Our university robotics laboratory teaches gait control, and students need a machine whose legs they can program, overload and repair.
We ask for a design of a six-legged walking robot, with a bench stand on which its legs can be tried.

1. We need five a year, and cost matters: this is a low-priced teaching machine. We are a filament-printing workshop with no budget for tooling. Students assemble with hand tools.
2. Each foot must be placed independently forwards, sideways and in height, so that the feet don't scrub when the robot walks straight.
3. It carries 0.25 kg on its back over a level indoor floor, at 0.1 m/s or more, and lifts its feet at least 30 mm.
4. It walks for 0.3 hours on a charge. Our bench chargers take three-cell lithium packs of 11.1 V. The pack is charged outside the robot, and must come out without opening the electronics.
5. The robot weighs at most 2.5 kg, and at most 4 kg with its stand. It walks within a width of 600 mm, so that we can use it on our benches.
6. On the stand all six feet hang free through a walking cycle. The robot lifts off without tools.
7. Any spare leg part must fit any of the six legs.
8. It senses obstacles ahead. Students drive it without a cable and load programs by USB.
9. One switch must make all the legs go limp. A stalled leg must not stop the controller.
10. It works in dry rooms of up to 25 °C. After a charge spent walking, the underside must stay below 50 °C.

**Design reasoning**

**What one foot has to carry**

1. I choose a tripod gait: three feet stand while three swing. One tripod has two corner feet on one side and a lone middle foot on the other. With the robot at 2.0 kg and its payload, the weight is 2.25 × 9.81 = 22 N. The feet stand 142 and 173 mm from the centreline, so the lone foot bears 22 × 142 / (142 + 173) = 10 N. I calculate with 10.5 N, and with 11 N for the strength of the leg. Printed solid, the robot weighs about 2.4 kg, and the foot bears 11.7 N; the leg's strength must then be calculated with that.

2. Each leg gets three driven axes: an upright hip, then a level lift and a knee parallel to it. Two axes would save six drives. But a foot fixed at 74 mm from its hip would move sideways by 74 − √(74² − 35²) = 9 mm in a half stride of 35 mm. That is the scrubbing that the brief forbids.

**A stance that a cheap servo can hold**

3. All 18 joints use one standard hobby servo with metal gears, which stalls at 1.08 N m. In proportion to current, it gives 1.08 × 0.9 / 2.5 = 0.39 N m lastingly. Micro servos stall at about 0.2 N m, which is too little. Serial-bus servos would report their load, but cost more.

4. The links follow from that 0.39 N m. The lift axis is 46 mm out from the hip, the femur is 58 mm long, and the foot lies 113 mm down and 11 mm out from the knee. A foot straight under the knee would load the lift servo with 10.5 N × 57 mm = 0.60 N m. So the middle foot stands 74 mm from the hip axis, under the middle of the femur:

| Axis | Worst case, middle leg | Needed | Lasting |
|---|---|---|---|
| Lift | stride end: 10.5 N × 35 mm, less 0.05 for the links' own weight | 0.32 N m | 0.39 N m |
| Knee | mid-stride: 10.5 N × 29 mm | 0.31 N m | 0.39 N m |
| Hip | turns about an upright axis, so it carries no weight as torque | friction only | 0.39 N m |

5. A 70 mm stride in two beats of 0.28 s gives 0.125 m/s. The fastest joint, a corner knee, then averages about 180°/s, against 375°/s without load.

6. The servo's own output bearings carry each link. At the hip they take a tilting moment of 10.5 N × 82 mm = 0.86 N m. A second pivot below would relieve them, but needs another arm and bearing in every leg. Their wear isn't shown: a loaded leg must be run before release, and get that pivot if it works loose.

**One hand of leg, six times**

7. All legs are of one hand, with the femur on the same side of each. Mirrored legs would look symmetrical but double the kinds of bracket and tibia on the shelf. The price is a foot line 12 mm beside the hip axis, which the gait calculation allows for.

8. Bracket, femur and tibia are PLA prints, laid so that their layers run along the load. Torque passes from the spline to a 20 mm disc horn, and through two M2 thread-forming screws into the link. At stall each screw takes 1.08 N m / 15 mm = 72 N. Whether the printed links bear repeated stalls must be tested.

**Hips outside the body**

9. Six servos inside the shell would take the room of battery, converter and board. I hang them outside: the middle hips at x = ±99 mm, the corner hips at ±76, ±125 mm, turned 40° from the cross axis.

10. The lone foot, 74 mm outside its hip, tilts it with 10.5 N × 115 mm = 1.2 N m about the body's wall. A bare plate arm, 26 mm wide and 2.28 mm thick, would bend by more than 1° between wall and hip axis. So each hip holder has two grips 33 mm apart in height: a tongue clamped in a post of the body, and a foot screwed to the plate. They share the moment as a pair of forces of about 40 N.

**Heat next to PLA**

11. The servos take about 7 A at 6 V when walking. At 87 % the converter then loses 42 / 0.87 − 42 = 6.3 W, in a body of plastic that softens near 60 °C. A printed floor would trap that heat. The base plate is therefore 5052 aluminium, and two aluminium blocks carry the converter on it, clear of all plastic. With all servos held at lasting torque the plate would still reach 55 °C. So a thermistor is glued to it beside one block. At 46 °C a comparator on the board stops the servos' pulses, until the switch is turned off and on; no student's program can override it. The converter is then about 6 K hotter than the plate, and its heat adds 67 J/K × 6 K / 234 J/K = 1.7 K, which stays below 50 °C.

12. The pack is 11.1 V, 1.5 Ah, and lies lowest in the body behind a belly door. Its current passes a 15 A fuse and a 30 A switch. The converter gives 25 A lastingly and 50 A for 10 s; 18 servos take 16 A at lasting torque and 45 A stalled. Each servo has a resettable fuse, and the logic is fed from the battery side, so a dip of the servo rail doesn't reach the controller.

**Leads that swing with the legs**

13. A leg's three leads enter through a gate under its holder, and are tied to a bar of the base plate. Outside the tie a lift lead needs about 140 mm and a knee lead 215 mm. The hip lead turns down through a notch in the plate's arm, out of the bracket's sweep.

**Stand**

14. I buy a folding monitor stand. The robot lies on its arm, with the hip servos' ears 215 mm above the bench. A foot at walking depth, 150 mm lower, hangs about 65 mm up, and the stand's foot is 20 mm high. Swinging legs could shake the robot off a bare arm, so a hook-and-loop strap, 16 mm wide, holds the two together. One half runs over the lid and the other under the arm, and they overlap by 21 mm on each side.

**Making, at five a year**

- Frame, nose, lid, battery box, battery door, hip holders and the legs' links: filament-printed PLA. Brass inserts take the screws that are often undone.
- Base plate: laser-cut, deburred, anodised black.
- Heat blocks: sawn from flat bar, drilled and tapped.
- Controller board: four-layer FR4, with a plug-in wireless module.
- Bought: servos, horns, ultrasonic module, thermistor, pack, converter, switch, fuse holder, connectors, screws, stand, strap.

**Assembly and service**

1. Melt in the inserts, drill the horn pilots, and set every servo to a known angle.
2. Screw battery box and heat blocks to the base plate, glue the thermistor beside a block, and screw on the frame.
3. Fit the middle and rear hips, then the board, the converter and its plug.
4. Fit the nose with its sensor, then the front hips.
5. Build each leg on the bench, and set it on its hip spline with one screw.
6. Plug in the leads and tie them from below. Hook in the lid and fit its two screws.
7. Plug in the pack, lay it in and close the door.
8. Lay the robot on its stand, and press the strap's halves together.

**Check against the brief**

1. Volume and tooling: met, no moulds. Price: not costed; that must be done before release. Hand tools: met with hex keys, spanner, screwdriver, drill, soldering iron and crimping pliers.
2. Foot placing: met, three axes per leg. The model's gait sets three points per stance, between which a foot drifts about 2 mm sideways, so more must be set.
3. Payload: met by calculation. The lift needs 0.32 of 0.39 N m at 2.0 kg, and 11.7 N × 0.035 m − 0.05 N m = 0.36 N m with solid prints; servo heating is to be tested. Speed: 0.125 m/s by calculation; the feet are bare PLA and may slip, so it is to be tested. Foot lift: 40 mm, met.
4. Run time: to be tested. At 45 W, 0.3 h takes 13.5 of 16.65 Wh. If the servos average 0.4 A each, the draw is nearer 50 W and takes about 90 % of the charge. A second pack put in at once finds the plate at 43 °C, on its way to 25 + 6.3 W × 4 K/W = 50 °C. The stop at 46 °C then ends the walk after about 0.14 h, so the robot must cool between charges; whether the laboratory can wait has to be asked. Pack removal: met, four door screws.
5. Mass: met by estimate, but narrowly. Servos make 0.99 kg, other bought parts, metal and leads about 0.75 kg, and prints up to 0.7 kg: 2.4 of 2.5 kg. Their infill must be set and the robot weighed. With the stand it is about 3.6 of 4 kg, met. Width: about 470 mm over the knees, met.
6. Stand: met for the walking cycle. At the inward end of its hip travel a front bracket reaches the stand's head, so the controller must limit the front hips there before release. The strap keeps swinging legs from shaking the robot off, and opens by hand.
7. Spares: met for hip holder, bracket, femur and tibia; brackets differ only in colour. A hip holder's cross screw comes from one side in three legs and from the other in the rest. An insert flush with one face would suit three legs only, so it sits in the middle of the tongue, against a shoulder. In three legs the screw pulls it away from that shoulder, and its knurls alone hold it, so its pull-out must be tested. Missed for servos: their leads are cut to length. Every lead must be as long as the longest; room for the slack has to be worked out.
8. Sensor, wireless and USB: met, but the USB socket is reached with the lid off. On the stand the strap must be opened for that. The robot then lies loose, so the switch must stay off until the strap is closed again.
9. Switch: met, it cuts the battery from every servo. There are no brakes, so a standing robot sinks. Stalled leg: met by the separate logic feed and the fuses; with the others walking, the converter gives 3 × 2.5 + 15 × 0.4 = 13.5 of 25 A.
10. Underside: estimated at 43 °C, to be tested. With all servos held at lasting torque it would reach an estimated 55 °C, close to what PLA stands, and could burn a hand that keeps hold. So the thermistor stops the servos' pulses at 46 °C, and a standing robot then sinks. That stop is to be tested too.

Other weak spots: neighbouring legs can touch within their joint ranges, and students write their own gaits, so the controller must be made to refuse such poses. The lift axis uses the servo's whole 180°, but the horn's teeth can set it 4° off centre, so its range must be cut to ±86°. There are no foot switches, so the robot can't feel the ground.

The model below still lacks the equal leads, the added gait points, and the limits on front hips and lifts; two of its legs are drawn past ±86°. They must be in before it is released.

design.py (build123d, millimetres) builds the pieces and their assembly, and ends with product, the parts list, where each made piece names the folder of its shop programs. Its other words: bodies: what moves as one, the first standing still; joins: how the copies of a body hold; joints: a tree, each at 0 in the pose drawn; cables: drawn only; order: each copy with the way it comes from, and how far; show: about six seconds of the product at work; in_place: wound, tied or threaded where it sits; yearly: how many are made in a year; spec: the ratings, loads, sizes and flows of such a product; drives: what moves each axis; tools: tool points with their payload; balances: it walks, flies, swims or balances. Part 1 of 2:

FILE: design.py
"""Six-legged walking robot with 18 hobby servos, lying on its bench stand."""
import math

from build123d import *


UP = (Align.CENTER, Align.CENTER, Align.MIN)
DOWN = (Align.CENTER, Align.CENTER, Align.MAX)

# ---- Skeleton. The nose points to -y. Heights in the body count from the ears of the hip servos.
BODY_Z = 215
CORNER_HIP_X, CORNER_HIP_Y, CORNER_HIP_ANGLE = 76, 125, 40
MIDDLE_HIP_X = 99
COXA, COXA_DROP, COXA_SIDE = 46, 27, 10
FEMUR = 58
FOOT = (11, 113)
# The ranges are the controller's. Some of their corners bring two legs, or tibia and hip, together; the gait keeps out of those.
# The lift takes the servo's whole travel; the horn's teeth centre it within 4 degrees.
HIP_RANGE, LIFT_RANGE, KNEE_RANGE = (-60, 60), (-90, 90), (-60, 90)
# Hip anticlockwise from its holder, lift up from level, knee out from square to the femur.
POSE = {
    "right front": (-2, 3, -3),
    "right middle": (-8, 13, -3),
    "right rear": (54, 90, -9),
    "left front": (-8, -36, -4),
    "left middle": (-18, -87, 64),
    "left rear": (-45, -10, 0),
}

# ---- Standard servo (MG996R): origin on the shaft, in the upper face of the ears.
SERVO_L, SERVO_W, SERVO_MID = 40.7, 19.7, -10
SERVO_BOTTOM, SERVO_TOP, SERVO_HUMP, SPLINE_TOP = -29, 7.5, 9, 13.9
SERVO_END = SERVO_MID + SERVO_L / 2
EAR_L, EAR_W, EAR_T, EAR_PITCH, EAR_HOLE = 54, 18.6, 2.5, (48.5, 10), 4.4
EAR_HOLES = [(SERVO_MID + i * EAR_PITCH[0] / 2, j * EAR_PITCH[1] / 2) for i in (1, -1) for j in (1, -1)]
EAR_RIB_W, EAR_RIB_H = 1.8, 2  # a stiffening rib on each ear
BUSH_D, BUSH_T = 6.5, 1
CASE_SCREW_PITCH, CASE_SCREW_SINK = (35.6, 15), 1.2
CASE_SCREW_L = 28
WINDOW_L, WINDOW_W = 41.2, 20.3
SPLINE_D, SPLINE_ROOT_D, SPLINE_TEETH = 5.9, 5.4, 25
SHAFT_D, SHAFT_FOOT, SHAFT_THREAD = 6, 2, 6.5
LEAD_X, LEAD_Z = 14.5, -26.8
STALL_TORQUE, SERVO_SPEED = 1.08, 375  # at 6 V; the speed is without load
STALL_AMPS, RUNNING_AMPS = 2.5, 0.9
RATED_TORQUE = round(STALL_TORQUE * RUNNING_AMPS / STALL_AMPS, 2)

# ---- Disc horn (25 teeth) and its seat in a link, at the same heights.
HORN_D, HORN_T, HORN_HUB_D, HORN_BOSS, HORN_BOLT_R = 20, 2, 8.6, 0.6, 7.5
LINK_IN, LINK_OUT = 10, 16
HORN_SCREW_L = LINK_OUT - LINK_IN
HORN_PILOT = 1.7  # the M2 screws form their thread in horn and link alike, and drive without play

# ---- Fastenings and print clearances.
M3_CORE, M3_CLEAR, M3_HEAD_CLEAR = 2.5, 3.4, 6.2
INSERT_D, INSERT_L, INSERT_HOLE, COLUMN_D = 4, 6, 8.5, 9
PLAY, LEAD_IN, WALL = 0.2, 0.5, 2.4

# ---- Hip holder: x outward from the hip axis.
HOLDER_IN, HOLDER_OUT, HOLDER_W, HOLDER_T = -41, 21.5, 30, 5.6
HOLDER_LEG_T, HOLDER_BOTTOM, LIP_X, LIP_T, LIP_GAP = 3.8, -27, 9, 3, 9
EAR_GRIP = 2.6  # what a holder, lug or tibia keeps under the sunk heads of the ear screws
GUARD_T, GUARD_W, NOTCH_W, NOTCH_X, LEAD_BEND = 1.8, 9, 7, 16.5, 4  # the way of the hip servo's lead
FOOT_SCREWS, FOOT_BOSS_D, FOOT_INSERT_L = [(14.5, 8.5), (14.5, -8.5)], 8, 5
TONGUE_IN, TONGUE_W, TONGUE_BOTTOM = -49.5, 12, -2
PIN_X, PIN_Z, PIN_SEAT, PIN_L = -45.5, 2, 16.5, 25

# ---- Hip bracket (coxa).
BRACKET_W, BRACKET_WALL_X, BRACKET_WALL_T, BRACKET_BOTTOM = 28, 31, 4, -47.5
LUG_T, LUG_END, BRACKET_EDGE = 4, 57, 0.8

# ---- Femur.
FEMUR_END_R, FEMUR_EDGE_R, FEMUR_HORN_ANGLE = 14.5, 2, 40
FEMUR_ROOT, FEMUR_BULGE, FEMUR_WAIST = (5, 9), (15, 16), 7.5

# ---- Tibia: x outward and y down from the knee.
TIBIA_T, TIBIA_RIB_H, TIBIA_EDGE_R = 4, 4, 1
TIBIA_BACK = [(-10.5, -23.5), (21, -23.5), (33.5, 0), (30, 73), (18, 109), (10, 115), (4.5, 96)]
TIBIA_HOLLOW = [(7, 80), (5.5, 63), (-1, 49), (-10.5, 41.5)]
TIBIA_SLOT = (16.5, -15)
TIBIA_WINDOWS = [([(22.5, 7), (30, 12.5), (25.3, 39)], 0.8), ([(0, 41), (11, 41.5), (7.5, 55)], 1.4), ([(25, 64), (22.5, 81), (17, 95), (18.5, 81)], 0.2)]
TIBIA_RIBS = [(17, -10, 23), (20, 37, 59), (11, 80, 86)]
TIBIA_RIB_W = 3.6

# ---- Body.
FLOOR, SEAM, ROOF = -29.6, 7, 21
PLATE_T = 2.28  # 0.09 inch aluminium sheet; it is the converter's heat sink too
BELLY = FLOOR - PLATE_T
BODY_HALF_W, BODY_HALF_L = 50, 108
ARM_W, PLATE_LIP = 26, 3
POST_OUT, POST_IN = HOLDER_IN - PLAY, -50
POST_SCREWS = [(PIN_X, 11), (PIN_X, -11)]
CABLE_GATE_W, CABLE_GATE_TOP, GATE_FLARE = 14, -8, 1.5
TIE_X, TIE_W, TIE_T, TIE_BAR, TIE_WINDOW = -54.5, 2.5, 1, 5, (10, 5)
BULKHEAD_Y, BULKHEAD_T, BULKHEAD_BOTTOM, BULKHEAD_SILL, BULKHEAD_NOTCH = 13, 6, -10.2, -6.6, (32, 56)
WALL_SCREW = (BODY_HALF_W - COLUMN_D / 2, -72)
LID_SCREW, LID_SCREW_SEAT = (29, 101.5), SEAM + WALL
NOSE_BACK, NOSE_TOP_FRONT, NOSE_TOP_FACET, NOSE_TOP_SIDE = -77, -105, -46, 6
CAN_D, CAN_BORE, CAN_PITCH, CAN_Z, CAN_L, CAN_PROUD = 16, 12, 26, -10.5, 12, 1.5
SENSOR_Y = -BODY_HALF_L - CAN_PROUD + CAN_L
SENSOR_BOARD, SENSOR_SCREWS, SENSOR_HOLE = (45, 20, 1.6), [(20.5, 8), (-20.5, -8)], 2
SENSOR_PILOT, SENSOR_PILOT_DEPTH = 1.45, 8
LID_SIDE = [(51.5, -82.5), (54, -12), (57, -6), (54.5, 86)]
LID_SLOPE, LID_TOP_REAR, LID_REAR_HALF_W = 15, 92, 36.5
LID_HOLE_X, LID_HOLE_YS, LID_HOLE_D = 24.5, (-61, -49, -31, 0, 31, 49), 4
GROOVE_X, GROOVE_W, GROOVE_DEPTH = 3.5, 2, 1
GROOVE_FRONT, GROOVE_REAR = ((14, -57), -30, 14), ((14, 76), 40, 20)
HOOK_W, HOOK_L, HOOK_T, LID_LIP_YS = 30, 4, 2, (-40, 45)

BATTERY, BATTERY_CAP = (34, 111, 17), 6  # the protection board lies in the cap, behind the cells
BATTERY_LEAD_XS, BATTERY_LEAD_H, BATTERY_LEAD_D = (-14.5, -11), 12.5, 3.4  # plus and minus leave the cap at one corner
BAY_HALF_W, BAY_FRONT, BAY_REAR = 17.5, -90.5, 71
COLLAR_T, COLLAR_H, OPENING_R = 1.2, 2.2, 1.5
BATTERY_Y, BATTERY_REAR = BAY_FRONT + BATTERY[1] / 2, BAY_FRONT + BATTERY[1]
DECK, DECK_T, SPACER_D, SPACER_H = -10.6, 2.4, 7, 3
PAD, END_PAD, BATTERY_STOP = (28, 80, DECK - DECK_T - BELLY - BATTERY[2]), (16, 12, 4), (20, 4)
GRIP_HALF_W, GRIP_FRONT, PLUG_WALL_T = 25, 34, 7  # room for the battery's leads, and for finger and thumb at its connector
COLUMN_X, BOARD_SCREW_YS = 24.5, (-72, 6)
DOOR_COLUMN = (27, 28)  # wider apart than the front screws, so the door fits one way only
BOX_COLUMN = (31.5, 40)
DOOR_T, DOOR_LAP, DOOR_EAR_W = 3, 3, 12
BOARD_W, BOARD_L, BOARD_T, BOARD_R = 68, 90, 1.6, 3
BOARD_Y, BOARD_Z = sum(BOARD_SCREW_YS) / 2, DECK + SPACER_H
BOARD_HOLES = [(i * COLUMN_X, y - BOARD_Y) for i in (1, -1) for y in BOARD_SCREW_YS]
PIN_PITCH, HEADER_X, HEADER_PITCH, HEADER_H, PLUG_H = 2.54, 30, 9, 2.5, 14
SERVO_HEADERS = [(i * HEADER_X, (k - 4) * HEADER_PITCH) for i in (-1, 1) for k in range(9)]
SENSOR_HEADER, LOGIC_HEADER, THERMISTOR_HEADER = (16.5, -28), (14.5, 39.5), (-16, 39)
MODULE, MODULE_Y, MODULE_ROWS, MODULE_PINS, SOCKET_H = (17.8, 43.2, 1.6), -22, 15.24, 15, 8.5  # Arduino Nano, on two socket strips
VH, VH_PITCH, VH_BASE, VH_PIN = (7.9, 7, 16.5), 3.96, 3.2, 1.14  # JST VH, two poles, mated
XT60, XT60_NOSE, XT60_POLE_X = (15.5, 12, 8), (13, 7, 6), 3.6
XT60_FLANGE, XT60_SCREW_X = (34, 2.5, 16), 12.5  # XT60E panel plug
XT60_BOARD_L, XT60_LEG_Y = 18.3, 16.4  # XT60PW board plug, from its mouth
XT60_X, XT60_Y, XT60_Z, FLANGE_Y = 4, BAY_REAR - 3, -21.5, BAY_REAR + PLUG_WALL_T
RAIL_Y, RAIL_Z = BOARD_Y + BOARD_L / 2, BOARD_Z + BOARD_T + XT60[2] / 2
HEAT_BLOCK, HEAT_BLOCK_X, HEAT_BLOCK_PITCH, HEAT_BLOCK_THREAD = (9.525, 26, 22.225), 33.5, 18, 9.5  # sawn from 3/8 x 7/8 inch bar
CONVERTER, CONVERTER_Y, CONVERTER_Z, CONVERTER_LUG_T = (55, 40, 18), 61, FLOOR + HEAT_BLOCK[2], 2
CONVERTER_POLE_PITCH, CONVERTER_POLE_H = 8, 8
THERMISTOR, THERMISTOR_AT = (3.5, 6, 2.5), (-42, 50)  # on the base plate, beside a heat block
SWITCH_AT, SWITCH_BODY = (18, -11), (28, 11, 13)
FUSE_AT, FUSE_BODY = (-18, -3.5), (17, 11, 11)
TAB, TAB_X, FLAG_D, FLAG_L = (0.8, 6.3, 8), 4.5, 4.8, 6  # 6.3 mm push-on tabs, and the crimp barrel of their flag terminals
CORE_D, POWER_D, FEED_D, RISER_X = 1.3, 2.6, 2.2, 39
BEND = 3.05  # the least radius of a wire's bends, in diameters
# The hip, lift and knee leads lie one above another, in these layers and at these heights.
LEAD_LAYERS, OUTER_LANES, INNER_LANES = (0, 2, 1), (-24.5, -19, -13.5), (-21.5, -17.3, -13)

STAND_FOOT, STAND_FOOT_Y = (254, 250, 20), 21
TURNTABLE_D, TURNTABLE_Y, KNUCKLE_W = 158, 19, 36
NECK_W, NECK_R, NECK_HINGE = 84, 16, (-9, 37)
ARM_R = 12.5
ARM_Z = BODY_Z + BELLY - DOOR_T - ARM_R
ELBOW_Y, WRIST_Y = 54, -84
HEAD_D, HEAD_AT, HEAD_TILT, VESA = 152, (0, -136, BODY_Z - 42), 36, 75

# ---- Strap: the outlines of its two halves at +x, in the body's x and z. They overlap between the base plate's edge and the arm.
STRAP_W, STRAP_Y = 16, -40
LID_STRAP = [(38.5, ROOF), (53.5, SEAM), (58.2, BELLY), (45.9, -50.12), (47.14, -50.96), (59.76, -32.26), (54.92, 7.72), (39.1, ROOF + 1.5)]
ARM_STRAP = [(18, BELLY - DOOR_T - 2 * ARM_R), (44, -55.7), (58.95, -33.5), (60.19, -34.34), (44.88, -57.08), (18.12, -61.38)]


def polar(r, angle):
    return r * math.cos(math.radians(angle)), r * math.sin(math.radians(angle))


def both_sides(points):
    """A closed outline from its half at +x."""
    return [*points, *((-x, y) for x, y in reversed(points))]


def corner_point(u, v=None, y=None):
    """Plan position of a point u along the left front holder, and v across it or at a given y."""
    c, s = polar(1, CORNER_HIP_ANGLE)
    if v is None:
        v = (y + CORNER_HIP_Y + u * s) / c
    if u is None:
        u = (v * c - y - CORNER_HIP_Y) / s
    return CORNER_HIP_X + u * c + v * s, -CORNER_HIP_Y - u * s + v * c


# Each holder's place in the body, and the side of it on which its cross screw has its head.
HOLDERS = {
    "right front": (Pos(-CORNER_HIP_X, -CORNER_HIP_Y) * Rot(0, 0, 180 + CORNER_HIP_ANGLE), 1),
    "right middle": (Pos(-MIDDLE_HIP_X, 0) * Rot(0, 0, 180), 1),
    "right rear": (Pos(-CORNER_HIP_X, CORNER_HIP_Y) * Rot(0, 0, 180 - CORNER_HIP_ANGLE), -1),
    "left front": (Pos(CORNER_HIP_X, -CORNER_HIP_Y) * Rot(0, 0, -CORNER_HIP_ANGLE), -1),
    "left middle": (Pos(MIDDLE_HIP_X, 0), -1),
    "left rear": (Pos(CORNER_HIP_X, CORNER_HIP_Y) * Rot(0, 0, CORNER_HIP_ANGLE), 1),
}
NOSE_LEGS = [leg for leg in HOLDERS if "front" in leg]
FRAME_LEGS = [leg for leg in HOLDERS if "front" not in leg]
FLIP = Rot(180, 0, 0)
LIFT_PLANE = Pos(COXA, COXA_SIDE, -COXA_DROP) * Rot(-90, 0, 0)
LIFT_SERVO, KNEE_SERVO = LIFT_PLANE * Rot(0, 0, 90), Rot(0, 0, -90)
SENSOR_PLACE = Pos(0, SENSOR_Y, CAN_Z) * Rot(90, 0, 0)
SWITCH_PLACE, FUSE_PLACE = (Pos(x, BODY_HALF_L, z) * Rot(-90, 0, 0) * Rot(0, 0, 90) for x, z in (SWITCH_AT, FUSE_AT))
FLANGE_PLACE = Pos(XT60_X, FLANGE_Y, XT60_Z) * Rot(-90, 0, 0)


def post_screws(legs):
    return [tuple((HOLDERS[leg][0] * Pos(p)).position)[:2] for leg in legs for p in POST_SCREWS]


def pair(x, *ys):
    return [(i * x, y) for y in ys for i in (1, -1)]


def pin_axis(leg):
    """The cross screw's axis, with +z toward its head."""
    place, side = HOLDERS[leg]
    return place * Pos(PIN_X, 0, PIN_Z) * Rot(-90 * side, 0, 0)


NOSE_SCREWS = post_screws(NOSE_LEGS)
FRAME_SCREWS = post_screws(FRAME_LEGS) + pair(*WALL_SCREW)
BOARD_SCREWS = pair(COLUMN_X, *BOARD_SCREW_YS)
HEAT_BLOCK_HOLES = [(0, i * HEAT_BLOCK_PITCH / 2) for i in (1, -1)]
CONVERTER_SCREWS = pair(HEAT_BLOCK_X, *(CONVERTER_Y + y for _, y in HEAT_BLOCK_HOLES))
DOOR_EARS = [(COLUMN_X, BOARD_SCREW_YS[0]), DOOR_COLUMN]
DOOR_SCREWS = [spot for ear in DOOR_EARS for spot in pair(*ear)]
BOX_SCREWS = pair(COLUMN_X, BOARD_SCREW_YS[1]) + pair(*BOX_COLUMN)
FLANGE_SCREWS, HORN_SCREWS = pair(XT60_SCREW_X, 0), pair(HORN_BOLT_R, 0)


# ---- Features that several pieces share

def span(x0, x1, y0, y1, z0, z1):
    """A box between six faces."""
    return Solid.make_box(x1 - x0, y1 - y0, z1 - z0, Plane((x0, y0, z0)))


def horn_seat():
    """The room for a disc horn, and the pilot holes of its two screws."""
    with BuildPart() as seat:
        with Locations((0, 0, LINK_OUT)):
            Cylinder(HORN_D / 2 + PLAY, HORN_T, align=DOWN)
            Cone(HORN_D / 2 + PLAY, HORN_D / 2 + PLAY + LEAD_IN, LEAD_IN, align=DOWN)
            Cylinder(HORN_HUB_D / 2 + PLAY, LINK_OUT - LINK_IN, align=DOWN)
            with Locations(*HORN_SCREWS):
                Cylinder(HORN_PILOT / 2, LINK_OUT - LINK_IN, align=DOWN)
    return seat.part


def ear_ribs(grow=0):
    """The ribs on a servo's ears; grown, the relief for them"""
    with BuildPart() as ribs:
        with BuildSketch(Pos(SERVO_MID, 0) * Plane.XZ):
            Polygon(*both_sides([(EAR_L / 2 + grow, 0), (EAR_L / 2 + grow, 0.5 + grow), (SERVO_L / 2, EAR_RIB_H + grow)]), align=None)
        extrude(amount=EAR_RIB_W / 2 + grow, both=True)
    return ribs.part


def servo_seat(thickness):
    """The window, the four counterbored screw holes and the relief for the ribs of a standard servo."""
    relief = ear_ribs(2 * PLAY)
    with BuildPart() as seat:
        with Locations((SERVO_MID, 0)):
            Box(WINDOW_L, WINDOW_W, thickness, align=UP)
        with BuildSketch(Pos(SERVO_MID, 0)):
            Rectangle(WINDOW_L + 2 * LEAD_IN, WINDOW_W + 2 * LEAD_IN)
        extrude(amount=LEAD_IN, taper=45)
        with Locations(*EAR_HOLES):
            Cylinder(M3_CLEAR / 2, thickness, align=UP)
            with Locations((0, 0, EAR_GRIP)):
                Cylinder(M3_HEAD_CLEAR / 2, thickness - EAR_GRIP, align=UP)
        add(relief)
    return seat.part


def post_cuts(leg):
    """What a hip post loses: the pocket for the tongue, the cable gate, and the cross screw's hole.

    The pocket has all its play on the far side: the screw draws the tongue hard against the cheek under its head."""
    half, low = TONGUE_W / 2 + PLAY, TONGUE_BOTTOM - PLAY
    with BuildPart() as pocket:  # its floor is a vee, which prints without support
        with BuildSketch(Plane.YZ.offset(POST_IN - 4)):
            with Locations((-HOLDERS[leg][1] * PLAY, 0)):
                Polygon(*both_sides([(half - 4, low - 4), (half, low), (half, HOLDER_T + PLAY)]), align=None)
        extrude(amount=POST_OUT - POST_IN + 5)
    with BuildPart() as gate:  # its mouth is flared, so that the leads pass no sharp edge
        with BuildSketch(Plane.XY.offset(FLOOR).rotated((0, 0, -90))):
            side = CABLE_GATE_W / 2
            Polygon(*both_sides([(side, POST_IN - 4), (side, POST_OUT - GATE_FLARE), (side + GATE_FLARE + 1, POST_OUT + 1)]), align=None)
        extrude(amount=CABLE_GATE_TOP - FLOOR)
    with BuildPart() as cuts:
        with Locations(HOLDERS[leg][0]):
            add([pocket.part, gate.part])
        with Locations(pin_axis(leg)):
            with Locations((0, 0, PIN_SEAT)):
                Cylinder(M3_CLEAR / 2, PIN_L + 1.5, align=DOWN)
                Cylinder(M3_HEAD_CLEAR / 2, 10, align=UP)
    return cuts.part


def nose_outline(front, facet, side, grow=0):
    return both_sides([corner_point(facet + grow, y=front - grow), corner_point(facet + grow, side + grow), corner_point(None, side + grow, NOSE_BACK + grow)])


def nose_skin(grow=0):
    """The nose's outer shape: upright to the seam, faceted above it."""
    with BuildPart() as skin:
        low = nose_outline(-BODY_HALF_L, POST_OUT, HOLDER_W / 2, grow)
        for z, outline in ((FLOOR, low), (SEAM, low), (ROOF, nose_outline(NOSE_TOP_FRONT, NOSE_TOP_FACET, NOSE_TOP_SIDE, grow))):
            with BuildSketch(Plane.XY.offset(z)):
                Polygon(*outline, align=None)
        loft(ruled=True)
    return skin.part


def bay_outline(grow=0):
    """The battery's bay in plan, wider at the rear, where its connector is gripped."""
    return both_sides([(BAY_HALF_W + grow, BAY_FRONT - grow), (BAY_HALF_W + grow, GRIP_FRONT - grow), (GRIP_HALF_W + grow, GRIP_FRONT - grow), (GRIP_HALF_W + grow, BAY_REAR + grow)])


def spline_section():
    with BuildSketch() as section:
        Polygon(*(polar((SPLINE_ROOT_D if k % 2 else SPLINE_D) / 2, k * 180 / SPLINE_TEETH) for k in range(2 * SPLINE_TEETH)), align=None)
    return section.sketch


# ---- Made pieces: the legs

def make_hip_holder():
    leg_x, half = HOLDER_OUT - HOLDER_LEG_T, HOLDER_W / 2
    seat = servo_seat(HOLDER_T)
    with BuildPart() as holder:
        with BuildSketch(Plane.XZ):
            Polygon((HOLDER_IN, 0), (leg_x, 0), (leg_x, HOLDER_BOTTOM + LIP_T), (LIP_X, HOLDER_BOTTOM + LIP_T), (LIP_X, HOLDER_BOTTOM),
                    (HOLDER_OUT, HOLDER_BOTTOM), (HOLDER_OUT, HOLDER_T), (HOLDER_IN, HOLDER_T), align=None)
        extrude(amount=half, both=True)
        fillet(holder.edges().filter_by(Axis.Y).group_by(Axis.X)[-1], 1)
        fillet(holder.edges().filter_by(Axis.Y).filter_by(lambda e: abs(e.center().X - leg_x) + abs(e.center().Z) < 0.01), 0.7)
        with Locations(Pos(0, 0, FLOOR)), Locations(*FOOT_SCREWS):
            Cylinder(FOOT_BOSS_D / 2, HOLDER_BOTTOM - FLOOR, align=UP)
            Cylinder(INSERT_D / 2, HOLDER_BOTTOM + LIP_T - FLOOR, align=UP, mode=Mode.SUBTRACT)
        # The lip bears on the end of the servo's case, which so carries the base plate's pull in place of the leg. Its gap passes the lead.
        add(span(0, SERVO_END, -WINDOW_W / 2, WINDOW_W / 2, FLOOR, -1), mode=Mode.SUBTRACT)
        add(span(0, leg_x, -LIP_GAP / 2, LIP_GAP / 2, FLOOR, -1), mode=Mode.SUBTRACT)
        # A guard closes the gap under the leg. It turns the lead down through the base plate's notch, out of the bracket's sweep
        with BuildSketch(Plane.YZ.offset(HOLDER_OUT)):
            flank = GUARD_W / 2 + HOLDER_BOTTOM - FLOOR
            Polygon(*both_sides([(GUARD_W / 2, FLOOR), (flank, HOLDER_BOTTOM), (flank, HOLDER_BOTTOM + LIP_T)]), align=None)
        extrude(amount=GUARD_T, dir=(-1, 0, 0))
        add(span(TONGUE_IN, HOLDER_IN, -TONGUE_W / 2, TONGUE_W / 2, TONGUE_BOTTOM, HOLDER_T))
        chamfer(holder.faces().sort_by(Axis.X)[0].edges(), 0.8)
        with Locations((PIN_X, 0, PIN_Z)):  # the cross screw comes from either side; a shoulder stops its insert in the middle
            Cylinder(M3_CLEAR / 2, TONGUE_W, rotation=(90, 0, 0), mode=Mode.SUBTRACT)
            with Locations((0, (TONGUE_W - INSERT_L) / 4, 0)):
                Cylinder(INSERT_D / 2, (TONGUE_W + INSERT_L) / 2, rotation=(90, 0, 0), mode=Mode.SUBTRACT)
        add(seat, mode=Mode.SUBTRACT)
    return holder.part


def make_hip_bracket():
    half, wall_out = BRACKET_W / 2, BRACKET_WALL_X + BRACKET_WALL_T
    window_top, window_bottom = (-COXA_DROP - SERVO_MID + i * WINDOW_L / 2 for i in (1, -1))
    horn, seat = horn_seat(), servo_seat(LUG_T)
    with BuildPart() as bracket:
        with BuildSketch(Plane.XY.offset(LINK_IN)):
            Circle(half)
            Rectangle(wall_out, BRACKET_W, align=(Align.MIN, Align.CENTER))
        extrude(amount=LINK_OUT - LINK_IN)
        add(span(BRACKET_WALL_X, wall_out, -half, half, BRACKET_BOTTOM, LINK_IN))
        across = bracket.edges().filter_by(Axis.Y)
        fillet([e for e in across if abs(e.center().Z - LINK_IN) < 0.01 and abs(e.center().X - BRACKET_WALL_X) < 0.01], 2.5)
        fillet(bracket.edges().filter_by(Axis.Y).group_by(Axis.Z)[-1].sort_by(Axis.X)[-1], 2.5)
        # Two round-ended lugs carry the ears of the lift servo.
        with BuildSketch(Plane.XZ.offset(-COXA_SIDE)) as lugs:
            for z0, z1 in ((window_top, LINK_OUT), (BRACKET_BOTTOM, window_bottom)):
                with Locations((BRACKET_WALL_X, z0)):
                    Rectangle(LUG_END - BRACKET_WALL_X, z1 - z0, align=Align.MIN)
            ends = lugs.vertices().group_by(Axis.X)[-1].sort_by(Axis.Y)
            fillet(ends[2:], 6)
            fillet(lugs.vertices().group_by(Axis.X)[-1].sort_by(Axis.Y)[:2], 4.5)
        extrude(amount=-LUG_T)
        root = bracket.edges().filter_by(Axis.Z).filter_by(lambda e: abs(e.center().X - wall_out) + abs(e.center().Y - COXA_SIDE) < 0.01)
        fillet(root.sort_by(Axis.Z)[0], 1.5)
        # The arm's upper edge is broken, round its nose and on down the wall's free side.
        chamfer(bracket.edges().filter_by(Axis.X).group_by(Axis.Y)[0].sort_by(Axis.Z)[-1], BRACKET_EDGE)
        add(LIFT_SERVO * seat, mode=Mode.SUBTRACT)
        add(horn, mode=Mode.SUBTRACT)
    return bracket.part


def make_femur():
    horn = horn_seat()
    side = [FEMUR_ROOT, FEMUR_BULGE, (FEMUR / 2, FEMUR_WAIST), (FEMUR - FEMUR_BULGE[0], FEMUR_BULGE[1]), (FEMUR - FEMUR_ROOT[0], FEMUR_ROOT[1])]
    with BuildPart() as femur:
        with BuildSketch(Plane.XY.offset(LINK_IN)) as outline:
            Polygon(*((x, -y) for x, y in side), *reversed(side), align=None)
            fillet(outline.vertices().filter_by_position(Axis.X, FEMUR_ROOT[0] + 1, FEMUR - FEMUR_ROOT[0] - 1), 8)
            with Locations((0, 0), (FEMUR, 0)):
                Circle(FEMUR_END_R)
        extrude(amount=LINK_OUT - LINK_IN)
        fillet(femur.faces().sort_by(Axis.Z)[-1].edges(), FEMUR_EDGE_R)
        with Locations((0, 0), (FEMUR, 0)):
            add(horn, rotation=(0, 0, FEMUR_HORN_ANGLE), mode=Mode.SUBTRACT)
    return femur.part


def make_tibia():
    seat = servo_seat(TIBIA_T)
    with BuildPart() as tibia:
        with BuildSketch() as outline:
            with BuildLine():
                Polyline(TIBIA_HOLLOW[-1], *TIBIA_BACK)
                Spline(TIBIA_BACK[-1], *TIBIA_HOLLOW)
            make_face()
            fillet([v for v in outline.vertices() if v.Y < 1 or v.X > 9], 3)
        extrude(amount=TIBIA_T)
        fillet(tibia.faces().sort_by(Axis.Z)[-1].edges(), TIBIA_EDGE_R)
        for corners, radius in TIBIA_WINDOWS:
            with BuildSketch() as window:
                Polygon(*corners, align=None)
                fillet(window.vertices(), radius)
            extrude(amount=TIBIA_T, dir=(0, 0, 1), mode=Mode.SUBTRACT)
        with BuildSketch():
            with Locations(TIBIA_SLOT):
                SlotOverall(7.5, 3.6)
            # The servo's window is open toward the body.
            with Locations((0, -SERVO_MID)):
                Rectangle(WINDOW_W, WINDOW_L, align=(Align.MAX, Align.CENTER))
        extrude(amount=TIBIA_T, mode=Mode.SUBTRACT)
        add(KNEE_SERVO * seat, mode=Mode.SUBTRACT)
        for x, y0, y1 in TIBIA_RIBS:
            add(span(x - TIBIA_RIB_W / 2, x + TIBIA_RIB_W / 2, y0, y1, TIBIA_T, TIBIA_T + TIBIA_RIB_H))
        fillet(tibia.edges().group_by(Axis.Z)[-1], TIBIA_EDGE_R)
    return tibia.part


# ---- Made pieces: the body

ARM_HOLES = [tuple((place * Pos(p)).position)[:2] for place, _ in HOLDERS.values() for p in FOOT_SCREWS]


def make_base_plate():
    x, y = corner_point(POST_OUT, HOLDER_W / 2)
    with BuildPart() as plate:
        with BuildSketch(Plane.XY.offset(BELLY)):
            front = corner_point(POST_OUT + PLATE_LIP, y=-BODY_HALF_L - PLATE_LIP)
            side = (MIDDLE_HIP_X + POST_OUT, y)
            Polygon(*both_sides([front, side, (side[0], -side[1]), (front[0], -front[1])]), align=None)
            with Locations(*(place for place, _ in HOLDERS.values())), Locations(((POST_IN + HOLDER_OUT) / 2, 0)):
                RectangleRounded(HOLDER_OUT - POST_IN, ARM_W, 3)
            # The hip servo's lead passes a notch in the end of each arm
            with Locations(*(place for place, _ in HOLDERS.values())), Locations((HOLDER_OUT, 0)):
                RectangleRounded(2 * (HOLDER_OUT - NOTCH_X), NOTCH_W, 1.5, mode=Mode.SUBTRACT)
            # Behind each gate, two windows leave a bar: the leads are tied to it from below
            with Locations(*(place for place, _ in HOLDERS.values())), Locations((TIE_X, 0)), GridLocations(0, TIE_BAR + TIE_WINDOW[1], 1, 2):
                RectangleRounded(*TIE_WINDOW, 1.5, mode=Mode.SUBTRACT)
            with Locations(*NOSE_SCREWS, *FRAME_SCREWS, *BOX_SCREWS, *DOOR_SCREWS, *CONVERTER_SCREWS, *ARM_HOLES):
                Circle(M3_CLEAR / 2, mode=Mode.SUBTRACT)
        extrude(amount=PLATE_T)
        with BuildSketch(Plane.XY.offset(BELLY)) as opening:
            Polygon(*bay_outline(COLLAR_T + PLAY), align=None)
            fillet(opening.vertices(), OPENING_R)
        extrude(amount=PLATE_T, mode=Mode.SUBTRACT)
    return plate.part


def make_nose():
    skin, cuts = nose_skin(), [post_cuts(leg) for leg in NOSE_LEGS]
    inner_side = HOLDER_W / 2 - WALL
    with BuildPart() as nose:
        add(skin)
        # The room inside is open to the rear and below.
        shoulder = corner_point(POST_IN, inner_side)
        with BuildSketch(Plane.XY.offset(FLOOR)):
            Polygon(*both_sides([corner_point(POST_IN, y=SENSOR_Y), shoulder, (shoulder[0], NOSE_BACK)]), align=None)
        extrude(amount=SEAM - FLOOR, mode=Mode.SUBTRACT)
        for z, side in ((SEAM, inner_side), (ROOF - WALL, NOSE_TOP_SIDE - 1.2)):
            with BuildSketch(Plane.XY.offset(z)):
                Polygon(*nose_outline(SENSOR_Y, POST_IN, side), align=None)
        loft(ruled=True, mode=Mode.SUBTRACT)
        with Locations(*(pin_axis(leg) for leg in NOSE_LEGS)), Locations((0, 0, PIN_SEAT)):
            Cylinder(M3_HEAD_CLEAR / 2 + 0.2, 6, align=DOWN)
        add(cuts, mode=Mode.SUBTRACT)
        with Locations(SENSOR_PLACE):
            with GridLocations(CAN_PITCH, 0, 2, 1):
                Cylinder(CAN_D / 2 + PLAY, CAN_L, align=UP, mode=Mode.SUBTRACT)
                Cone(CAN_D / 2 + PLAY + LEAD_IN, CAN_D / 2 + PLAY, LEAD_IN, align=UP, mode=Mode.SUBTRACT)
            with Locations(*SENSOR_SCREWS):
                Cylinder(SENSOR_PILOT / 2, SENSOR_PILOT_DEPTH, align=UP, mode=Mode.SUBTRACT)
            with Locations((0, -7.5)):  # room for the module's crystal
                Box(11, 5, 4.5, align=UP, mode=Mode.SUBTRACT)
        with Locations(Pos(0, 0, FLOOR)), Locations(*NOSE_SCREWS):
            Cylinder(INSERT_D / 2, INSERT_HOLE, align=UP, mode=Mode.SUBTRACT)
    return nose.part


def make_frame():
    nose, cuts = nose_skin(PLAY), [post_cuts(leg) for leg in FRAME_LEGS]
    front = corner_point(POST_OUT, HOLDER_W / 2)[1]

    def outline(inset, facet):
        rear = corner_point(facet, y=inset - BODY_HALF_L)
        flank = rear[1] + (BODY_HALF_W - inset - rear[0]) / math.tan(math.radians(CORNER_HIP_ANGLE))
        return both_sides([(BODY_HALF_W - inset, front), (BODY_HALF_W - inset, -flank), (rear[0], -rear[1])])

    with BuildPart() as frame:
        with BuildSketch(Plane.XY.offset(FLOOR)):
            Polygon(*outline(0, POST_OUT), align=None)
            Polygon(*outline(WALL, POST_IN), align=None, mode=Mode.SUBTRACT)
            with Locations(*(HOLDERS[leg][0] for leg in FRAME_LEGS)), Locations(((POST_IN + POST_OUT) / 2, 0)):
                Rectangle(POST_OUT - POST_IN, HOLDER_W)
            with Locations(*pair(WALL_SCREW[0] - 0.5, WALL_SCREW[1]), *pair(*LID_SCREW)):
                Circle(COLUMN_D / 2)
            with Locations((0, BODY_HALF_L)):
                Rectangle(2 * BODY_HALF_W, 10, align=(Align.CENTER, Align.MIN), mode=Mode.SUBTRACT)
        extrude(amount=SEAM - FLOOR)
        # A bulkhead between the middle posts carries their legs' moment. The 6 V plug lies in its notch, with room for finger and thumb
        with BuildSketch(Plane.XZ.offset(-BULKHEAD_Y)):
            sill, mouth = (w / 2 for w in BULKHEAD_NOTCH)
            Polygon(*both_sides([(BODY_HALF_W, BULKHEAD_BOTTOM), (BODY_HALF_W, SEAM), (mouth, SEAM), (sill, BULKHEAD_SILL)]), align=None)
        extrude(amount=-BULKHEAD_T)
        add(nose, mode=Mode.SUBTRACT)
        with Locations(*(pin_axis(leg) for leg in FRAME_LEGS)), Locations((0, 0, PIN_SEAT)):
            Cylinder(M3_HEAD_CLEAR / 2 + 0.2, 6, align=DOWN)
        add(cuts, mode=Mode.SUBTRACT)
        with Locations(Pos(0, 0, FLOOR)), Locations(*FRAME_SCREWS):
            Cylinder(INSERT_D / 2, INSERT_HOLE, align=UP, mode=Mode.SUBTRACT)
        with Locations(Pos(0, 0, SEAM)), Locations(*pair(*LID_SCREW)):
            Cylinder(INSERT_D / 2, INSERT_HOLE, align=DOWN, mode=Mode.SUBTRACT)
        # Cut-outs for the snap-in switch and fuse holder
        for place, (w, h, depth) in ((SWITCH_PLACE, SWITCH_BODY), (FUSE_PLACE, FUSE_BODY)):
            with Locations(place):
                Box(w + PLAY, h + PLAY, depth, align=DOWN, mode=Mode.SUBTRACT)
    return frame.part


def make_lid():
    nose = nose_skin(0.3)
    corner_x, corner_y = LID_SIDE[-1]
    facet = (corner_x - LID_REAR_HALF_W) / (BODY_HALF_L - corner_y)
    low = [*LID_SIDE, (LID_REAR_HALF_W, BODY_HALF_L)]
    high = [*((x - LID_SLOPE, y) for x, y in LID_SIDE), (corner_x - LID_SLOPE - facet * (LID_TOP_REAR - corner_y), LID_TOP_REAR)]
    room_x, front = BODY_HALF_W - WALL, LID_SIDE[0][1] - 1
    rise = (ROOF - WALL - SEAM) / (ROOF - SEAM)
    with BuildPart() as lid:
        for z, outline in ((SEAM, low), (ROOF, high)):
            with BuildSketch(Plane.XY.offset(z)):
                Polygon(*both_sides(outline), align=None)
        loft(ruled=True)
        for z, x, y in ((SEAM, room_x, LID_SCREW[1] - COLUMN_D / 2 - 2), (ROOF - WALL, room_x - rise * LID_SLOPE, corner_y)):
            with BuildSketch(Plane.XY.offset(z)):
                Polygon(*both_sides([(x, front), (x, y - 8), (x - 8, y)]), align=None)
        loft(ruled=True, mode=Mode.SUBTRACT)
        add(nose, mode=Mode.SUBTRACT)
        # A hook under the nose's roof, and four lips inside the frame
        under = ROOF - WALL
        add(span(-HOOK_W / 2, HOOK_W / 2, NOSE_BACK + 0.3, NOSE_BACK + 5, under - 2 * PLAY - HOOK_T, under))
        add(span(-HOOK_W / 2, HOOK_W / 2, NOSE_BACK - HOOK_L, NOSE_BACK + 0.3, under - 2 * PLAY - HOOK_T, under - 2 * PLAY))
        chamfer(lid.edges().filter_by(Axis.X).filter_by(lambda e: abs(e.center().Y - NOSE_BACK + HOOK_L) < 0.01).sort_by(Axis.Z)[-1], 0.8)
        with Locations(Pos(0, 0, SEAM - 3)), Locations(*pair(room_x - PLAY - 1, *LID_LIP_YS)):
            Box(2, 16, 6.5, align=UP)
        with Locations(Pos(0, 0, ROOF)), Locations(*pair(LID_HOLE_X, *LID_HOLE_YS)):
            Cylinder(LID_HOLE_D / 2, WALL, align=DOWN, mode=Mode.SUBTRACT)
        # Two pairs of grooves run along the crown and curve outward at its ends.
        for tip, bend, start in (GROOVE_FRONT, GROOVE_REAR):
            with BuildSketch(Plane.XY.offset(ROOF)):
                with BuildLine():
                    straight = Line((GROOVE_X, start), (GROOVE_X, bend))
                    TangentArc(straight @ 1, tip, tangent=straight % 1)
                    offset(amount=GROOVE_W / 2)
                make_face()
                mirror(about=Plane.YZ)
            extrude(amount=GROOVE_DEPTH, dir=(0, 0, -1), mode=Mode.SUBTRACT)
        with Locations(Pos(0, 0, LID_SCREW_SEAT)), Locations(*pair(*LID_SCREW)):
            Cylinder(M3_CLEAR / 2, WALL, align=DOWN, mode=Mode.SUBTRACT)
            with Locations((0, 5)):
                Box(M3_HEAD_CLEAR, 10, ROOF, align=UP, mode=Mode.SUBTRACT)
            Cylinder(M3_HEAD_CLEAR / 2, ROOF, align=UP, mode=Mode.SUBTRACT)
    return lid.part


def make_battery_box():
    """A tunnel over the battery."""
    with BuildPart() as box:
        with BuildSketch(Plane.XY.offset(FLOOR)):
            Polygon(*bay_outline(WALL), align=None)
            with Locations((0, BAY_REAR)):
                Rectangle(2 * (GRIP_HALF_W + WALL), PLUG_WALL_T, align=(Align.CENTER, Align.MIN))
            with Locations(*DOOR_SCREWS, *BOX_SCREWS):
                Circle(COLUMN_D / 2)
            for x, y in DOOR_SCREWS + BOX_SCREWS:
                with Locations((x / 2, y)):
                    Rectangle(abs(x), 5)
        extrude(amount=DECK - FLOOR)
        # A collar lines the base plate's opening, so that no metal edge touches the battery.
        with BuildSketch(Plane.XY.offset(FLOOR)) as collar:
            Polygon(*bay_outline(COLLAR_T), align=None)
            fillet(collar.vertices(), OPENING_R)
            Polygon(*bay_outline(), align=None, mode=Mode.SUBTRACT)
        extrude(amount=-COLLAR_H)
        with BuildSketch(Plane.XY.offset(FLOOR)):
            Polygon(*bay_outline(), align=None)
            # A rib, faced with foam, keeps the battery forward; the leads pass beside it.
            with Locations((BAY_HALF_W - BATTERY_STOP[0] / 2, BATTERY_REAR + END_PAD[2] + BATTERY_STOP[1] / 2)):
                Rectangle(*BATTERY_STOP, mode=Mode.SUBTRACT)
        extrude(amount=DECK - DECK_T - FLOOR, mode=Mode.SUBTRACT)
        with Locations(Pos(0, 0, FLOOR)), Locations(*DOOR_SCREWS, *BOX_SCREWS):
            Cylinder(INSERT_D / 2, DECK - FLOOR, align=UP, mode=Mode.SUBTRACT)
        # The plug lies in a notch, which the base plate closes.
        half = XT60[0] / 2 + PLAY
        add(span(XT60_X - half, XT60_X + half, BAY_REAR, FLANGE_Y, BELLY, XT60_Z + XT60[2] / 2 + PLAY), mode=Mode.SUBTRACT)
        with Locations(FLANGE_PLACE), Locations(*FLANGE_SCREWS):
            Cylinder(INSERT_D / 2, PLUG_WALL_T, align=DOWN, mode=Mode.SUBTRACT)
    return box.part


def make_battery_door():
    """It closes the belly, and presses the battery against its pad. All of it"""
    with BuildPart() as door:
        with BuildSketch(Plane.XY.offset(BELLY - DOOR_T)) as outline:
            Polygon(*bay_outline(DOOR_LAP), align=None)
            rows = outline.vertices().group_by(Axis.Y)
            fillet(rows[0] + rows[-1], 3)
            for x, y in DOOR_EARS:
                with Locations((0, y)):
                    SlotCenterToCenter(2 * x, DOOR_EAR_W)
        extrude(amount=DOOR_T)
        chamfer(door.faces().sort_by(Axis.Z)[0].edges(), LEAD_IN)
        with Locations(Plane(origin=(0, 0, BELLY - DOOR_T), z_dir=(0, 0, -1), x_dir=(1, 0, 0))), Locations(*((x, -y) for x, y in DOOR_SCREWS)):
            CounterSinkHole(M3_CLEAR / 2, 3.36, counter_sink_angle=90)
    return door.part


def make_heat_block():
    """Two of them carry the converter clear of all plastic, and lead its heat into the base plate"""
    with BuildPart() as block:
        Box(*HEAT_BLOCK, align=UP)
        with Locations(*HEAT_BLOCK_HOLES):
            Cylinder(M3_CORE / 2, HEAT_BLOCK[2], align=UP, mode=Mode.SUBTRACT)
            with Locations((0, 0, 0), (0, 0, HEAT_BLOCK[2] - HEAT_BLOCK_THREAD)):
                Cylinder(1.5, HEAT_BLOCK_THREAD, align=UP, mode=Mode.SUBTRACT)
    return block.part


def make_controller_board():
    """The bare board"""
    with BuildPart() as board:
        with BuildSketch():
            RectangleRounded(BOARD_W, BOARD_L, BOARD_R)
            with Locations(*BOARD_HOLES):
                Circle(1.6, mode=Mode.SUBTRACT)
            for middle, pitch, d in (((0, BOARD_L / 2 - XT60_LEG_Y), 2 * XT60_POLE_X, 2.7), (LOGIC_HEADER, VH_PITCH, 1.7)):
                with Locations(middle), GridLocations(pitch, 0, 2, 1):
                    Circle(d / 2, mode=Mode.SUBTRACT)
        extrude(amount=BOARD_T)
    return board.part


# ---- Bought pieces: servos and electrics

def make_servo_case():
    ribs = ear_ribs()
    with BuildPart() as case:
        with BuildSketch(Plane.XY.offset(SERVO_BOTTOM)):
            with Locations((SERVO_MID, 0)):
                RectangleRounded(SERVO_L, SERVO_W, 1.5)
        extrude(amount=SERVO_TOP - SERVO_BOTTOM)
        # Seams of the bottom cover and the gear cap.
        for z in (SERVO_BOTTOM + 5, -EAR_T - 2.5):
            with BuildSketch(Plane.XY.offset(z)):
                with Locations((SERVO_MID, 0)):
                    Rectangle(SERVO_L, SERVO_W)
                    Rectangle(SERVO_L - 1.4, SERVO_W - 0.6, mode=Mode.SUBTRACT)
            extrude(amount=0.3, mode=Mode.SUBTRACT)
        with BuildSketch():
            with Locations((SERVO_MID, 0)):
                RectangleRounded(EAR_L, EAR_W, 2)
            with Locations(*EAR_HOLES):
                Circle(EAR_HOLE / 2, mode=Mode.SUBTRACT)
        extrude(amount=-EAR_T)
        add(ribs)
        with BuildSketch(Plane.XY.offset(SERVO_TOP)):
            Circle(9)
            Rectangle(22, 18, align=(Align.MAX, Align.CENTER))
            with Locations((-19, 0)):
                Circle(6)
        extrude(amount=SERVO_HUMP - SERVO_TOP)
        with Locations((0, 0, SERVO_HUMP)):
            Cylinder(5.5, 0.5, align=UP)
            with Locations((-15, 0)):
                Box(11, 15, 0.2, align=DOWN, mode=Mode.SUBTRACT)
        add(span(SERVO_END, LEAD_X, -3.5, 3.5, LEAD_Z - 2, LEAD_Z + 2))
        with Locations((0, 0, SHAFT_FOOT)):
            Cylinder(SHAFT_D / 2 + 0.02, SPLINE_TOP, align=UP, mode=Mode.SUBTRACT)
        with Locations((SERVO_MID, 0, SERVO_BOTTOM)), GridLocations(*CASE_SCREW_PITCH, 2, 2):
            Cylinder(1.9, CASE_SCREW_SINK, align=UP, mode=Mode.SUBTRACT)
            Cylinder(1, CASE_SCREW_L + CASE_SCREW_SINK, align=UP, mode=Mode.SUBTRACT)
    return case.part


def make_ear_bush():
    """Pushed into an ear's hole, it centres the screw and spreads the nut's load."""
    with BuildPart() as bush:
        Cylinder(BUSH_D / 2, BUSH_T, align=UP)
        Cylinder(EAR_HOLE / 2, EAR_T - 0.5, align=DOWN)
        Cylinder(1.6, 2 * EAR_T, mode=Mode.SUBTRACT)
    return bush.part


def make_case_screw():
    with BuildPart() as screw:
        Cylinder(1, CASE_SCREW_L, align=DOWN)
        Cylinder(1.8, CASE_SCREW_SINK, align=UP)
        chamfer(screw.edges().sort_by(Axis.Z)[-1], 0.4)
        with Locations((0, 0, CASE_SCREW_SINK)), PolarLocations(0, 2, angular_range=180):
            Box(2, 0.5, 0.8, align=DOWN, mode=Mode.SUBTRACT)
    return screw.part


def make_servo_output():
    spline = spline_section()
    with BuildPart() as shaft:
        with Locations((0, 0, SHAFT_FOOT)):
            Cylinder(SHAFT_D / 2, LINK_IN - SHAFT_FOOT, align=UP)
        extrude(Pos(0, 0, LINK_IN) * spline, SPLINE_TOP - LINK_IN)
        with Locations((0, 0, SPLINE_TOP)):
            Cylinder(1.5, SHAFT_THREAD, align=DOWN, mode=Mode.SUBTRACT)
    return shaft.part


def make_horn():
    spline = spline_section()
    with BuildPart() as horn:
        with Locations((0, 0, LINK_OUT)):
            Cylinder(HORN_D / 2, HORN_T, align=DOWN)
            Cylinder(HORN_HUB_D / 2, LINK_OUT - LINK_IN - 0.3, align=DOWN)
            Cylinder(HORN_HUB_D / 2, HORN_BOSS, align=UP)
        extrude(Pos(0, 0, LINK_IN) * spline, SPLINE_TOP - LINK_IN, mode=Mode.SUBTRACT)
        with BuildSketch(Plane.XY.offset(SPLINE_TOP)):
            Circle(1.6)
            with Locations(*HORN_SCREWS):
                Circle(HORN_PILOT / 2)
            with Locations(*(polar(HORN_BOLT_R + 0.8, a) for a in range(30, 360, 30) if a != 180)):
                Circle(0.55)
        extrude(amount=HORN_T + 1, mode=Mode.SUBTRACT)
    return horn.part


def make_ultrasonic_module():
    """HC-SR04P: the cans point along +z from the board's face."""
    with BuildPart() as module:
        Box(*SENSOR_BOARD, align=DOWN)
        with Locations(*SENSOR_SCREWS):
            Cylinder(SENSOR_HOLE / 2, SENSOR_BOARD[2], align=DOWN, mode=Mode.SUBTRACT)
        with GridLocations(CAN_PITCH, 0, 2, 1):
            Cylinder(CAN_BORE / 2, CAN_L - 2, align=UP)
            with Locations((0, 0, CAN_L - 2)):
                Cone(3.5, 1, 1.2, align=UP)
        with Locations((0, -7.5)):
            Box(10, 4, 3.5, align=UP)
        with Locations((0, 7.5, -SENSOR_BOARD[2])):
            Box(12, 4.5, 6, align=DOWN)
    return module.part


def make_sensor_can():
    with BuildPart() as can:
        Cylinder(CAN_D / 2, CAN_L, align=UP)
        fillet(can.edges().sort_by(Axis.Z)[-1], 0.6)
        Hole(CAN_BORE / 2)
    return can.part


def make_header(pins=3):
    with BuildPart() as header:
        Box(PIN_PITCH, pins * PIN_PITCH, HEADER_H, align=UP)
        with GridLocations(0, PIN_PITCH, 1, pins):
            Box(0.64, 0.64, HEADER_H + 6, align=UP)
    return header.part


def make_plug(pins=3):
    with BuildPart() as plug:
        Box(PIN_PITCH, pins * PIN_PITCH, PLUG_H, align=UP)
        chamfer(plug.edges().filter_by(Axis.Z).group_by(Axis.X)[-1], 0.5)
        with GridLocations(0, PIN_PITCH, 1, pins):
            Box(0.6, 0.64, 7, align=UP, mode=Mode.SUBTRACT)
    return plug.part


def make_vh_header():
    """JST VH: two posts, and a wall that keys and latches the plug."""
    w, length, _ = VH
    with BuildPart() as header:
        Box(w, length, VH_BASE, align=UP)
        with GridLocations(VH_PITCH, 0, 2, 1):
            Box(VH_PIN, VH_PIN, 10.9, align=UP)
        add(span(-2.8, 2.8, -length / 2 - 1.3, -length / 2, 0, 9.4))
    return header.part


def make_vh_plug():
    w, length, h = VH
    with BuildPart() as plug:
        Box(w, length, h - VH_BASE, align=UP)
        with GridLocations(VH_PITCH, 0, 2, 1):
            Box(VH_PIN - 0.04, VH_PIN, 9, align=UP, mode=Mode.SUBTRACT)
        add(span(-2, 2, -length / 2 - 2.4, -length / 2, 6.5, 12))
    return plug.part


def make_module_socket():
    with BuildPart() as socket:
        Box(PIN_PITCH, MODULE_PINS * PIN_PITCH, SOCKET_H, align=UP)
        with Locations((0, 0, SOCKET_H)), GridLocations(0, PIN_PITCH, 1, MODULE_PINS):
            Box(0.6, 0.64, 7, align=DOWN, mode=Mode.SUBTRACT)
    return socket.part

def make_controller_module():
    """An Arduino Nano with its pins, from the top of the sockets; its micro-B socket opens toward +y."""
    with BuildPart() as module:
        with GridLocations(MODULE_ROWS, 0, 2, 1):
            Box(PIN_PITCH, MODULE_PINS * PIN_PITCH, HEADER_H, align=UP)
        with GridLocations(MODULE_ROWS, PIN_PITCH, 2, MODULE_PINS):
            Box(0.64, 0.64, 6, align=DOWN)
        with Locations((0, 0, HEADER_H)):
            Box(*MODULE, align=UP)
        with Locations((0, 0, HEADER_H + MODULE[2])):
            with Locations((0, 7.5 - MODULE[1] / 2)):  # the radio
                Box(10, 14, 2.2, align=UP)
            with Locations((0, MODULE[1] / 2 - 1.5)):
                Box(7.5, 5.6, 2.6, align=UP)
                with Locations((0, 1, 1.3)):
                    Box(6.9, 3.6, 1.9, mode=Mode.SUBTRACT)
    return module.part


def make_converter():
    """A finned aluminium case. Each end has a flange and a pair of screw terminals: the input at +x, the output at -x."""
    w, length, h = CONVERTER
    with BuildPart() as converter:
        Box(w, length, h, align=UP)
        with Locations((0, 0, h)):
            with GridLocations(5, 0, 10, 1):
                Box(3, length, 5, align=DOWN, mode=Mode.SUBTRACT)
            with GridLocations(w - 8.5, 0, 2, 1):
                Box(8.5, 20, 5, align=DOWN, mode=Mode.SUBTRACT)
            with GridLocations(w - 8.5, CONVERTER_POLE_PITCH, 2, 2):
                Cylinder(3, 7, align=DOWN, mode=Mode.SUBTRACT)
        with BuildSketch():
            RectangleRounded(2 * HEAT_BLOCK_X + HEAT_BLOCK[0], HEAT_BLOCK[1], 2)
            with GridLocations(2 * HEAT_BLOCK_X, HEAT_BLOCK_PITCH, 2, 2):
                Circle(M3_CLEAR / 2, mode=Mode.SUBTRACT)
        extrude(amount=CONVERTER_LUG_T)
    return converter.part


def make_battery():
    w, length, h = BATTERY
    with BuildPart() as battery:
        add(span(-w / 2, w / 2, -length / 2, length / 2 - BATTERY_CAP, 0, h))
        fillet(battery.edges().filter_by(Axis.Y), 2)
        add(span(0.5 - w / 2, w / 2 - 0.5, length / 2 - BATTERY_CAP, length / 2, 1, h - 1))
    return battery.part


def make_pad(size):
    with BuildPart() as pad:
        Box(*size, align=DOWN)
    return pad.part


def make_thermistor():
    with BuildPart() as thermistor:
        Box(*THERMISTOR, align=UP)
    return thermistor.part


def make_xt60_socket():
    """The half on the live side: its grip lies toward -y from the mating face, its keyed nose toward +y. As on every XT60, the chamfered side, at -x, is minus."""
    with BuildPart() as socket:
        for size, side in ((XT60, Align.MAX), (XT60_NOSE, Align.MIN)):
            Box(*size, align=(Align.CENTER, side, Align.CENTER))
        chamfer(socket.edges().filter_by(Axis.Y).filter_by(lambda e: e.center().X < 0), 2)
        with Locations((0, XT60_NOSE[1] / 2)), GridLocations(2 * XT60_POLE_X, 0, 2, 1):
            Cylinder(1.73, XT60_NOSE[1], rotation=(90, 0, 0), mode=Mode.SUBTRACT)
    return socket.part


def make_xt60_plug(length, flange_at=None):
    """The half with pins in a keyed shroud, toward +y from the mating face: for a board, or with a flange for a panel."""
    w, depth, h = XT60_NOSE
    with BuildPart() as plug:
        Box(XT60[0], length, XT60[2], align=(Align.CENTER, Align.MIN, Align.CENTER))
        with BuildSketch(Plane.XZ) as mouth:
            Rectangle(w + PLAY, h + PLAY)
            chamfer(mouth.vertices().group_by(Axis.X)[0], 2)
            with GridLocations(2 * XT60_POLE_X, 0, 2, 1):
                Circle(1.75, mode=Mode.SUBTRACT)
        extrude(amount=-depth - PLAY, mode=Mode.SUBTRACT)
        if flange_at:
            with BuildSketch(Plane.XZ.offset(-flange_at)):
                RectangleRounded(XT60_FLANGE[0], XT60_FLANGE[2], 4)
                with Locations(*FLANGE_SCREWS):
                    Circle(M3_CLEAR / 2, mode=Mode.SUBTRACT)
            extrude(amount=-XT60_FLANGE[1])
    return plug.part


def make_panel_part(body, rocker):
    """A snap-in switch or fuse holder: bezel on z = 0, body, catches and tabs below it."""
    w, h, depth = body
    with BuildPart() as part:
        Box(w + 2, h + 2.3, 2, align=UP)
        Box(w, h, depth, align=DOWN)
        with BuildSketch(Plane.XZ):
            Polygon(*both_sides([(w / 2, -WALL - 4), (w / 2 + 0.5, -WALL)]), align=None)
        extrude(amount=2, both=True)
        with Locations((0, 0, -depth)), GridLocations(2 * TAB_X, 0, 2, 1):
            Box(*TAB, align=DOWN)
        with BuildSketch(Plane.XZ):
            Polygon(*([(-11, 2), (11, 2), (11, 6), (0, 3), (-11, 3)] if rocker else [(-5.5, 2), (5.5, 2), (5.5, 6), (-5.5, 6)]), align=None)
        extrude(amount=4 if rocker else 2, both=True)
    return part.part


def make_flag_terminal():
    """An insulated push-on terminal, from the root of its tab; the wire leaves toward +y."""
    t, w, length = TAB
    with BuildPart() as flag:
        Box(3, w + 1.6, length + FLAG_D / 2, align=DOWN)
        with BuildSketch(Plane.XZ.offset(-FLAG_L)):
            with Locations((0, -length - FLAG_D / 2)):
                Circle(FLAG_D / 2)
        extrude(amount=FLAG_L + w / 2 + 0.8)
        Box(t - 0.04, w, length, align=DOWN, mode=Mode.SUBTRACT)
    return flag.part


# ---- Bought pieces: screws, nuts and inserts

def make_screw(d, length, head, socket):
    """head: its outline (radius, height) from the bearing face; socket: across flats."""
    top = head[-1][1]
    with BuildPart() as screw:
        with BuildSketch(Plane.XZ):
            Polygon((0, -length), (0.38 * d, -length), (d / 2, 0.12 * d - length), (d / 2, min(head[0][1], 0)), *head, (0, top), align=None)
        revolve()
        with BuildSketch(Plane.XY.offset(top)):
            RegularPolygon(socket / 2, 6, major_radius=False)
        extrude(amount=-0.5 * d, mode=Mode.SUBTRACT)
    return screw.part


def make_cap_screw(d, length):
    r, socket = {2: (1.9, 1.5), 3: (2.75, 2.5)}[d]
    return make_screw(d, length, [(r, 0), (r, 0.9 * d), (r - 0.08 * d, d)], socket)


def make_button_screw(length):
    return make_screw(3, length, [(2.85, 0), (2.85, 0.3), (2.3, 1.1), (1.4, 1.65)], 2)


def make_countersunk_screw():
    return make_screw(3, 12, [(1.52, -1.84), (3.36, 0)], 2)


def make_tapping_screw(d, length):
    r, h = 0.95 * d, 0.83 * d
    with BuildPart() as screw:
        with BuildSketch(Plane.XZ):
            Polygon((0, -length), (0.1 * d, -length), (d / 2, 0.8 * d - length), (d / 2, 0), (r, 0), (r, 0.55 * h), (0.65 * r, h), (0, h), align=None)
        revolve()
        with Locations((0, 0, h)):
            Box(d, 0.25 * d, 0.55 * h, align=DOWN, mode=Mode.SUBTRACT)
            Box(0.25 * d, d, 0.55 * h, align=DOWN, mode=Mode.SUBTRACT)
    return screw.part


def make_nut(d, flats, height):
    with BuildPart() as nut:
        with BuildSketch():
            RegularPolygon(flats / 2, 6, major_radius=False, rotation=90)
            Circle(d / 2, mode=Mode.SUBTRACT)
        extrude(amount=height)
    return nut.part


def make_square_nut():
    """DIN 557 M3. Between the hip servo and its holder's leg no spanner fits; the leg keeps this nut from turning."""
    with BuildPart() as nut:
        Box(5.5, 5.5, 2.4, align=UP)
        Hole(1.5)
    return nut.part


def make_spacer():
    with BuildPart() as spacer:
        Cylinder(SPACER_D / 2, SPACER_H, align=UP)
        Hole(1.6)
    return spacer.part


def make_insert(length):
    with BuildPart() as insert:
        Cylinder(INSERT_D / 2, length, align=DOWN)
        Hole(1.5)
    return insert.part


def make_cable_tie():
    """Drawn tight round a leg's three leads and a bar of the base plate; its head is outside, under the belly"""
    top = FLOOR + 3 * CORE_D
    with BuildPart() as tie:
        with BuildSketch(Plane.YZ.offset(TIE_X)):
            with Locations((0, (BELLY + top) / 2)):
                RectangleRounded(TIE_BAR + 2 * TIE_T, top - BELLY + 2 * TIE_T, 1.4)
                RectangleRounded(TIE_BAR, top - BELLY, 0.4, mode=Mode.SUBTRACT)
        extrude(amount=TIE_W / 2, both=True)
        with Locations((TIE_X, 0, BELLY)):
            Box(4.5, 4.5, 3.5, align=DOWN)
    return tie.part
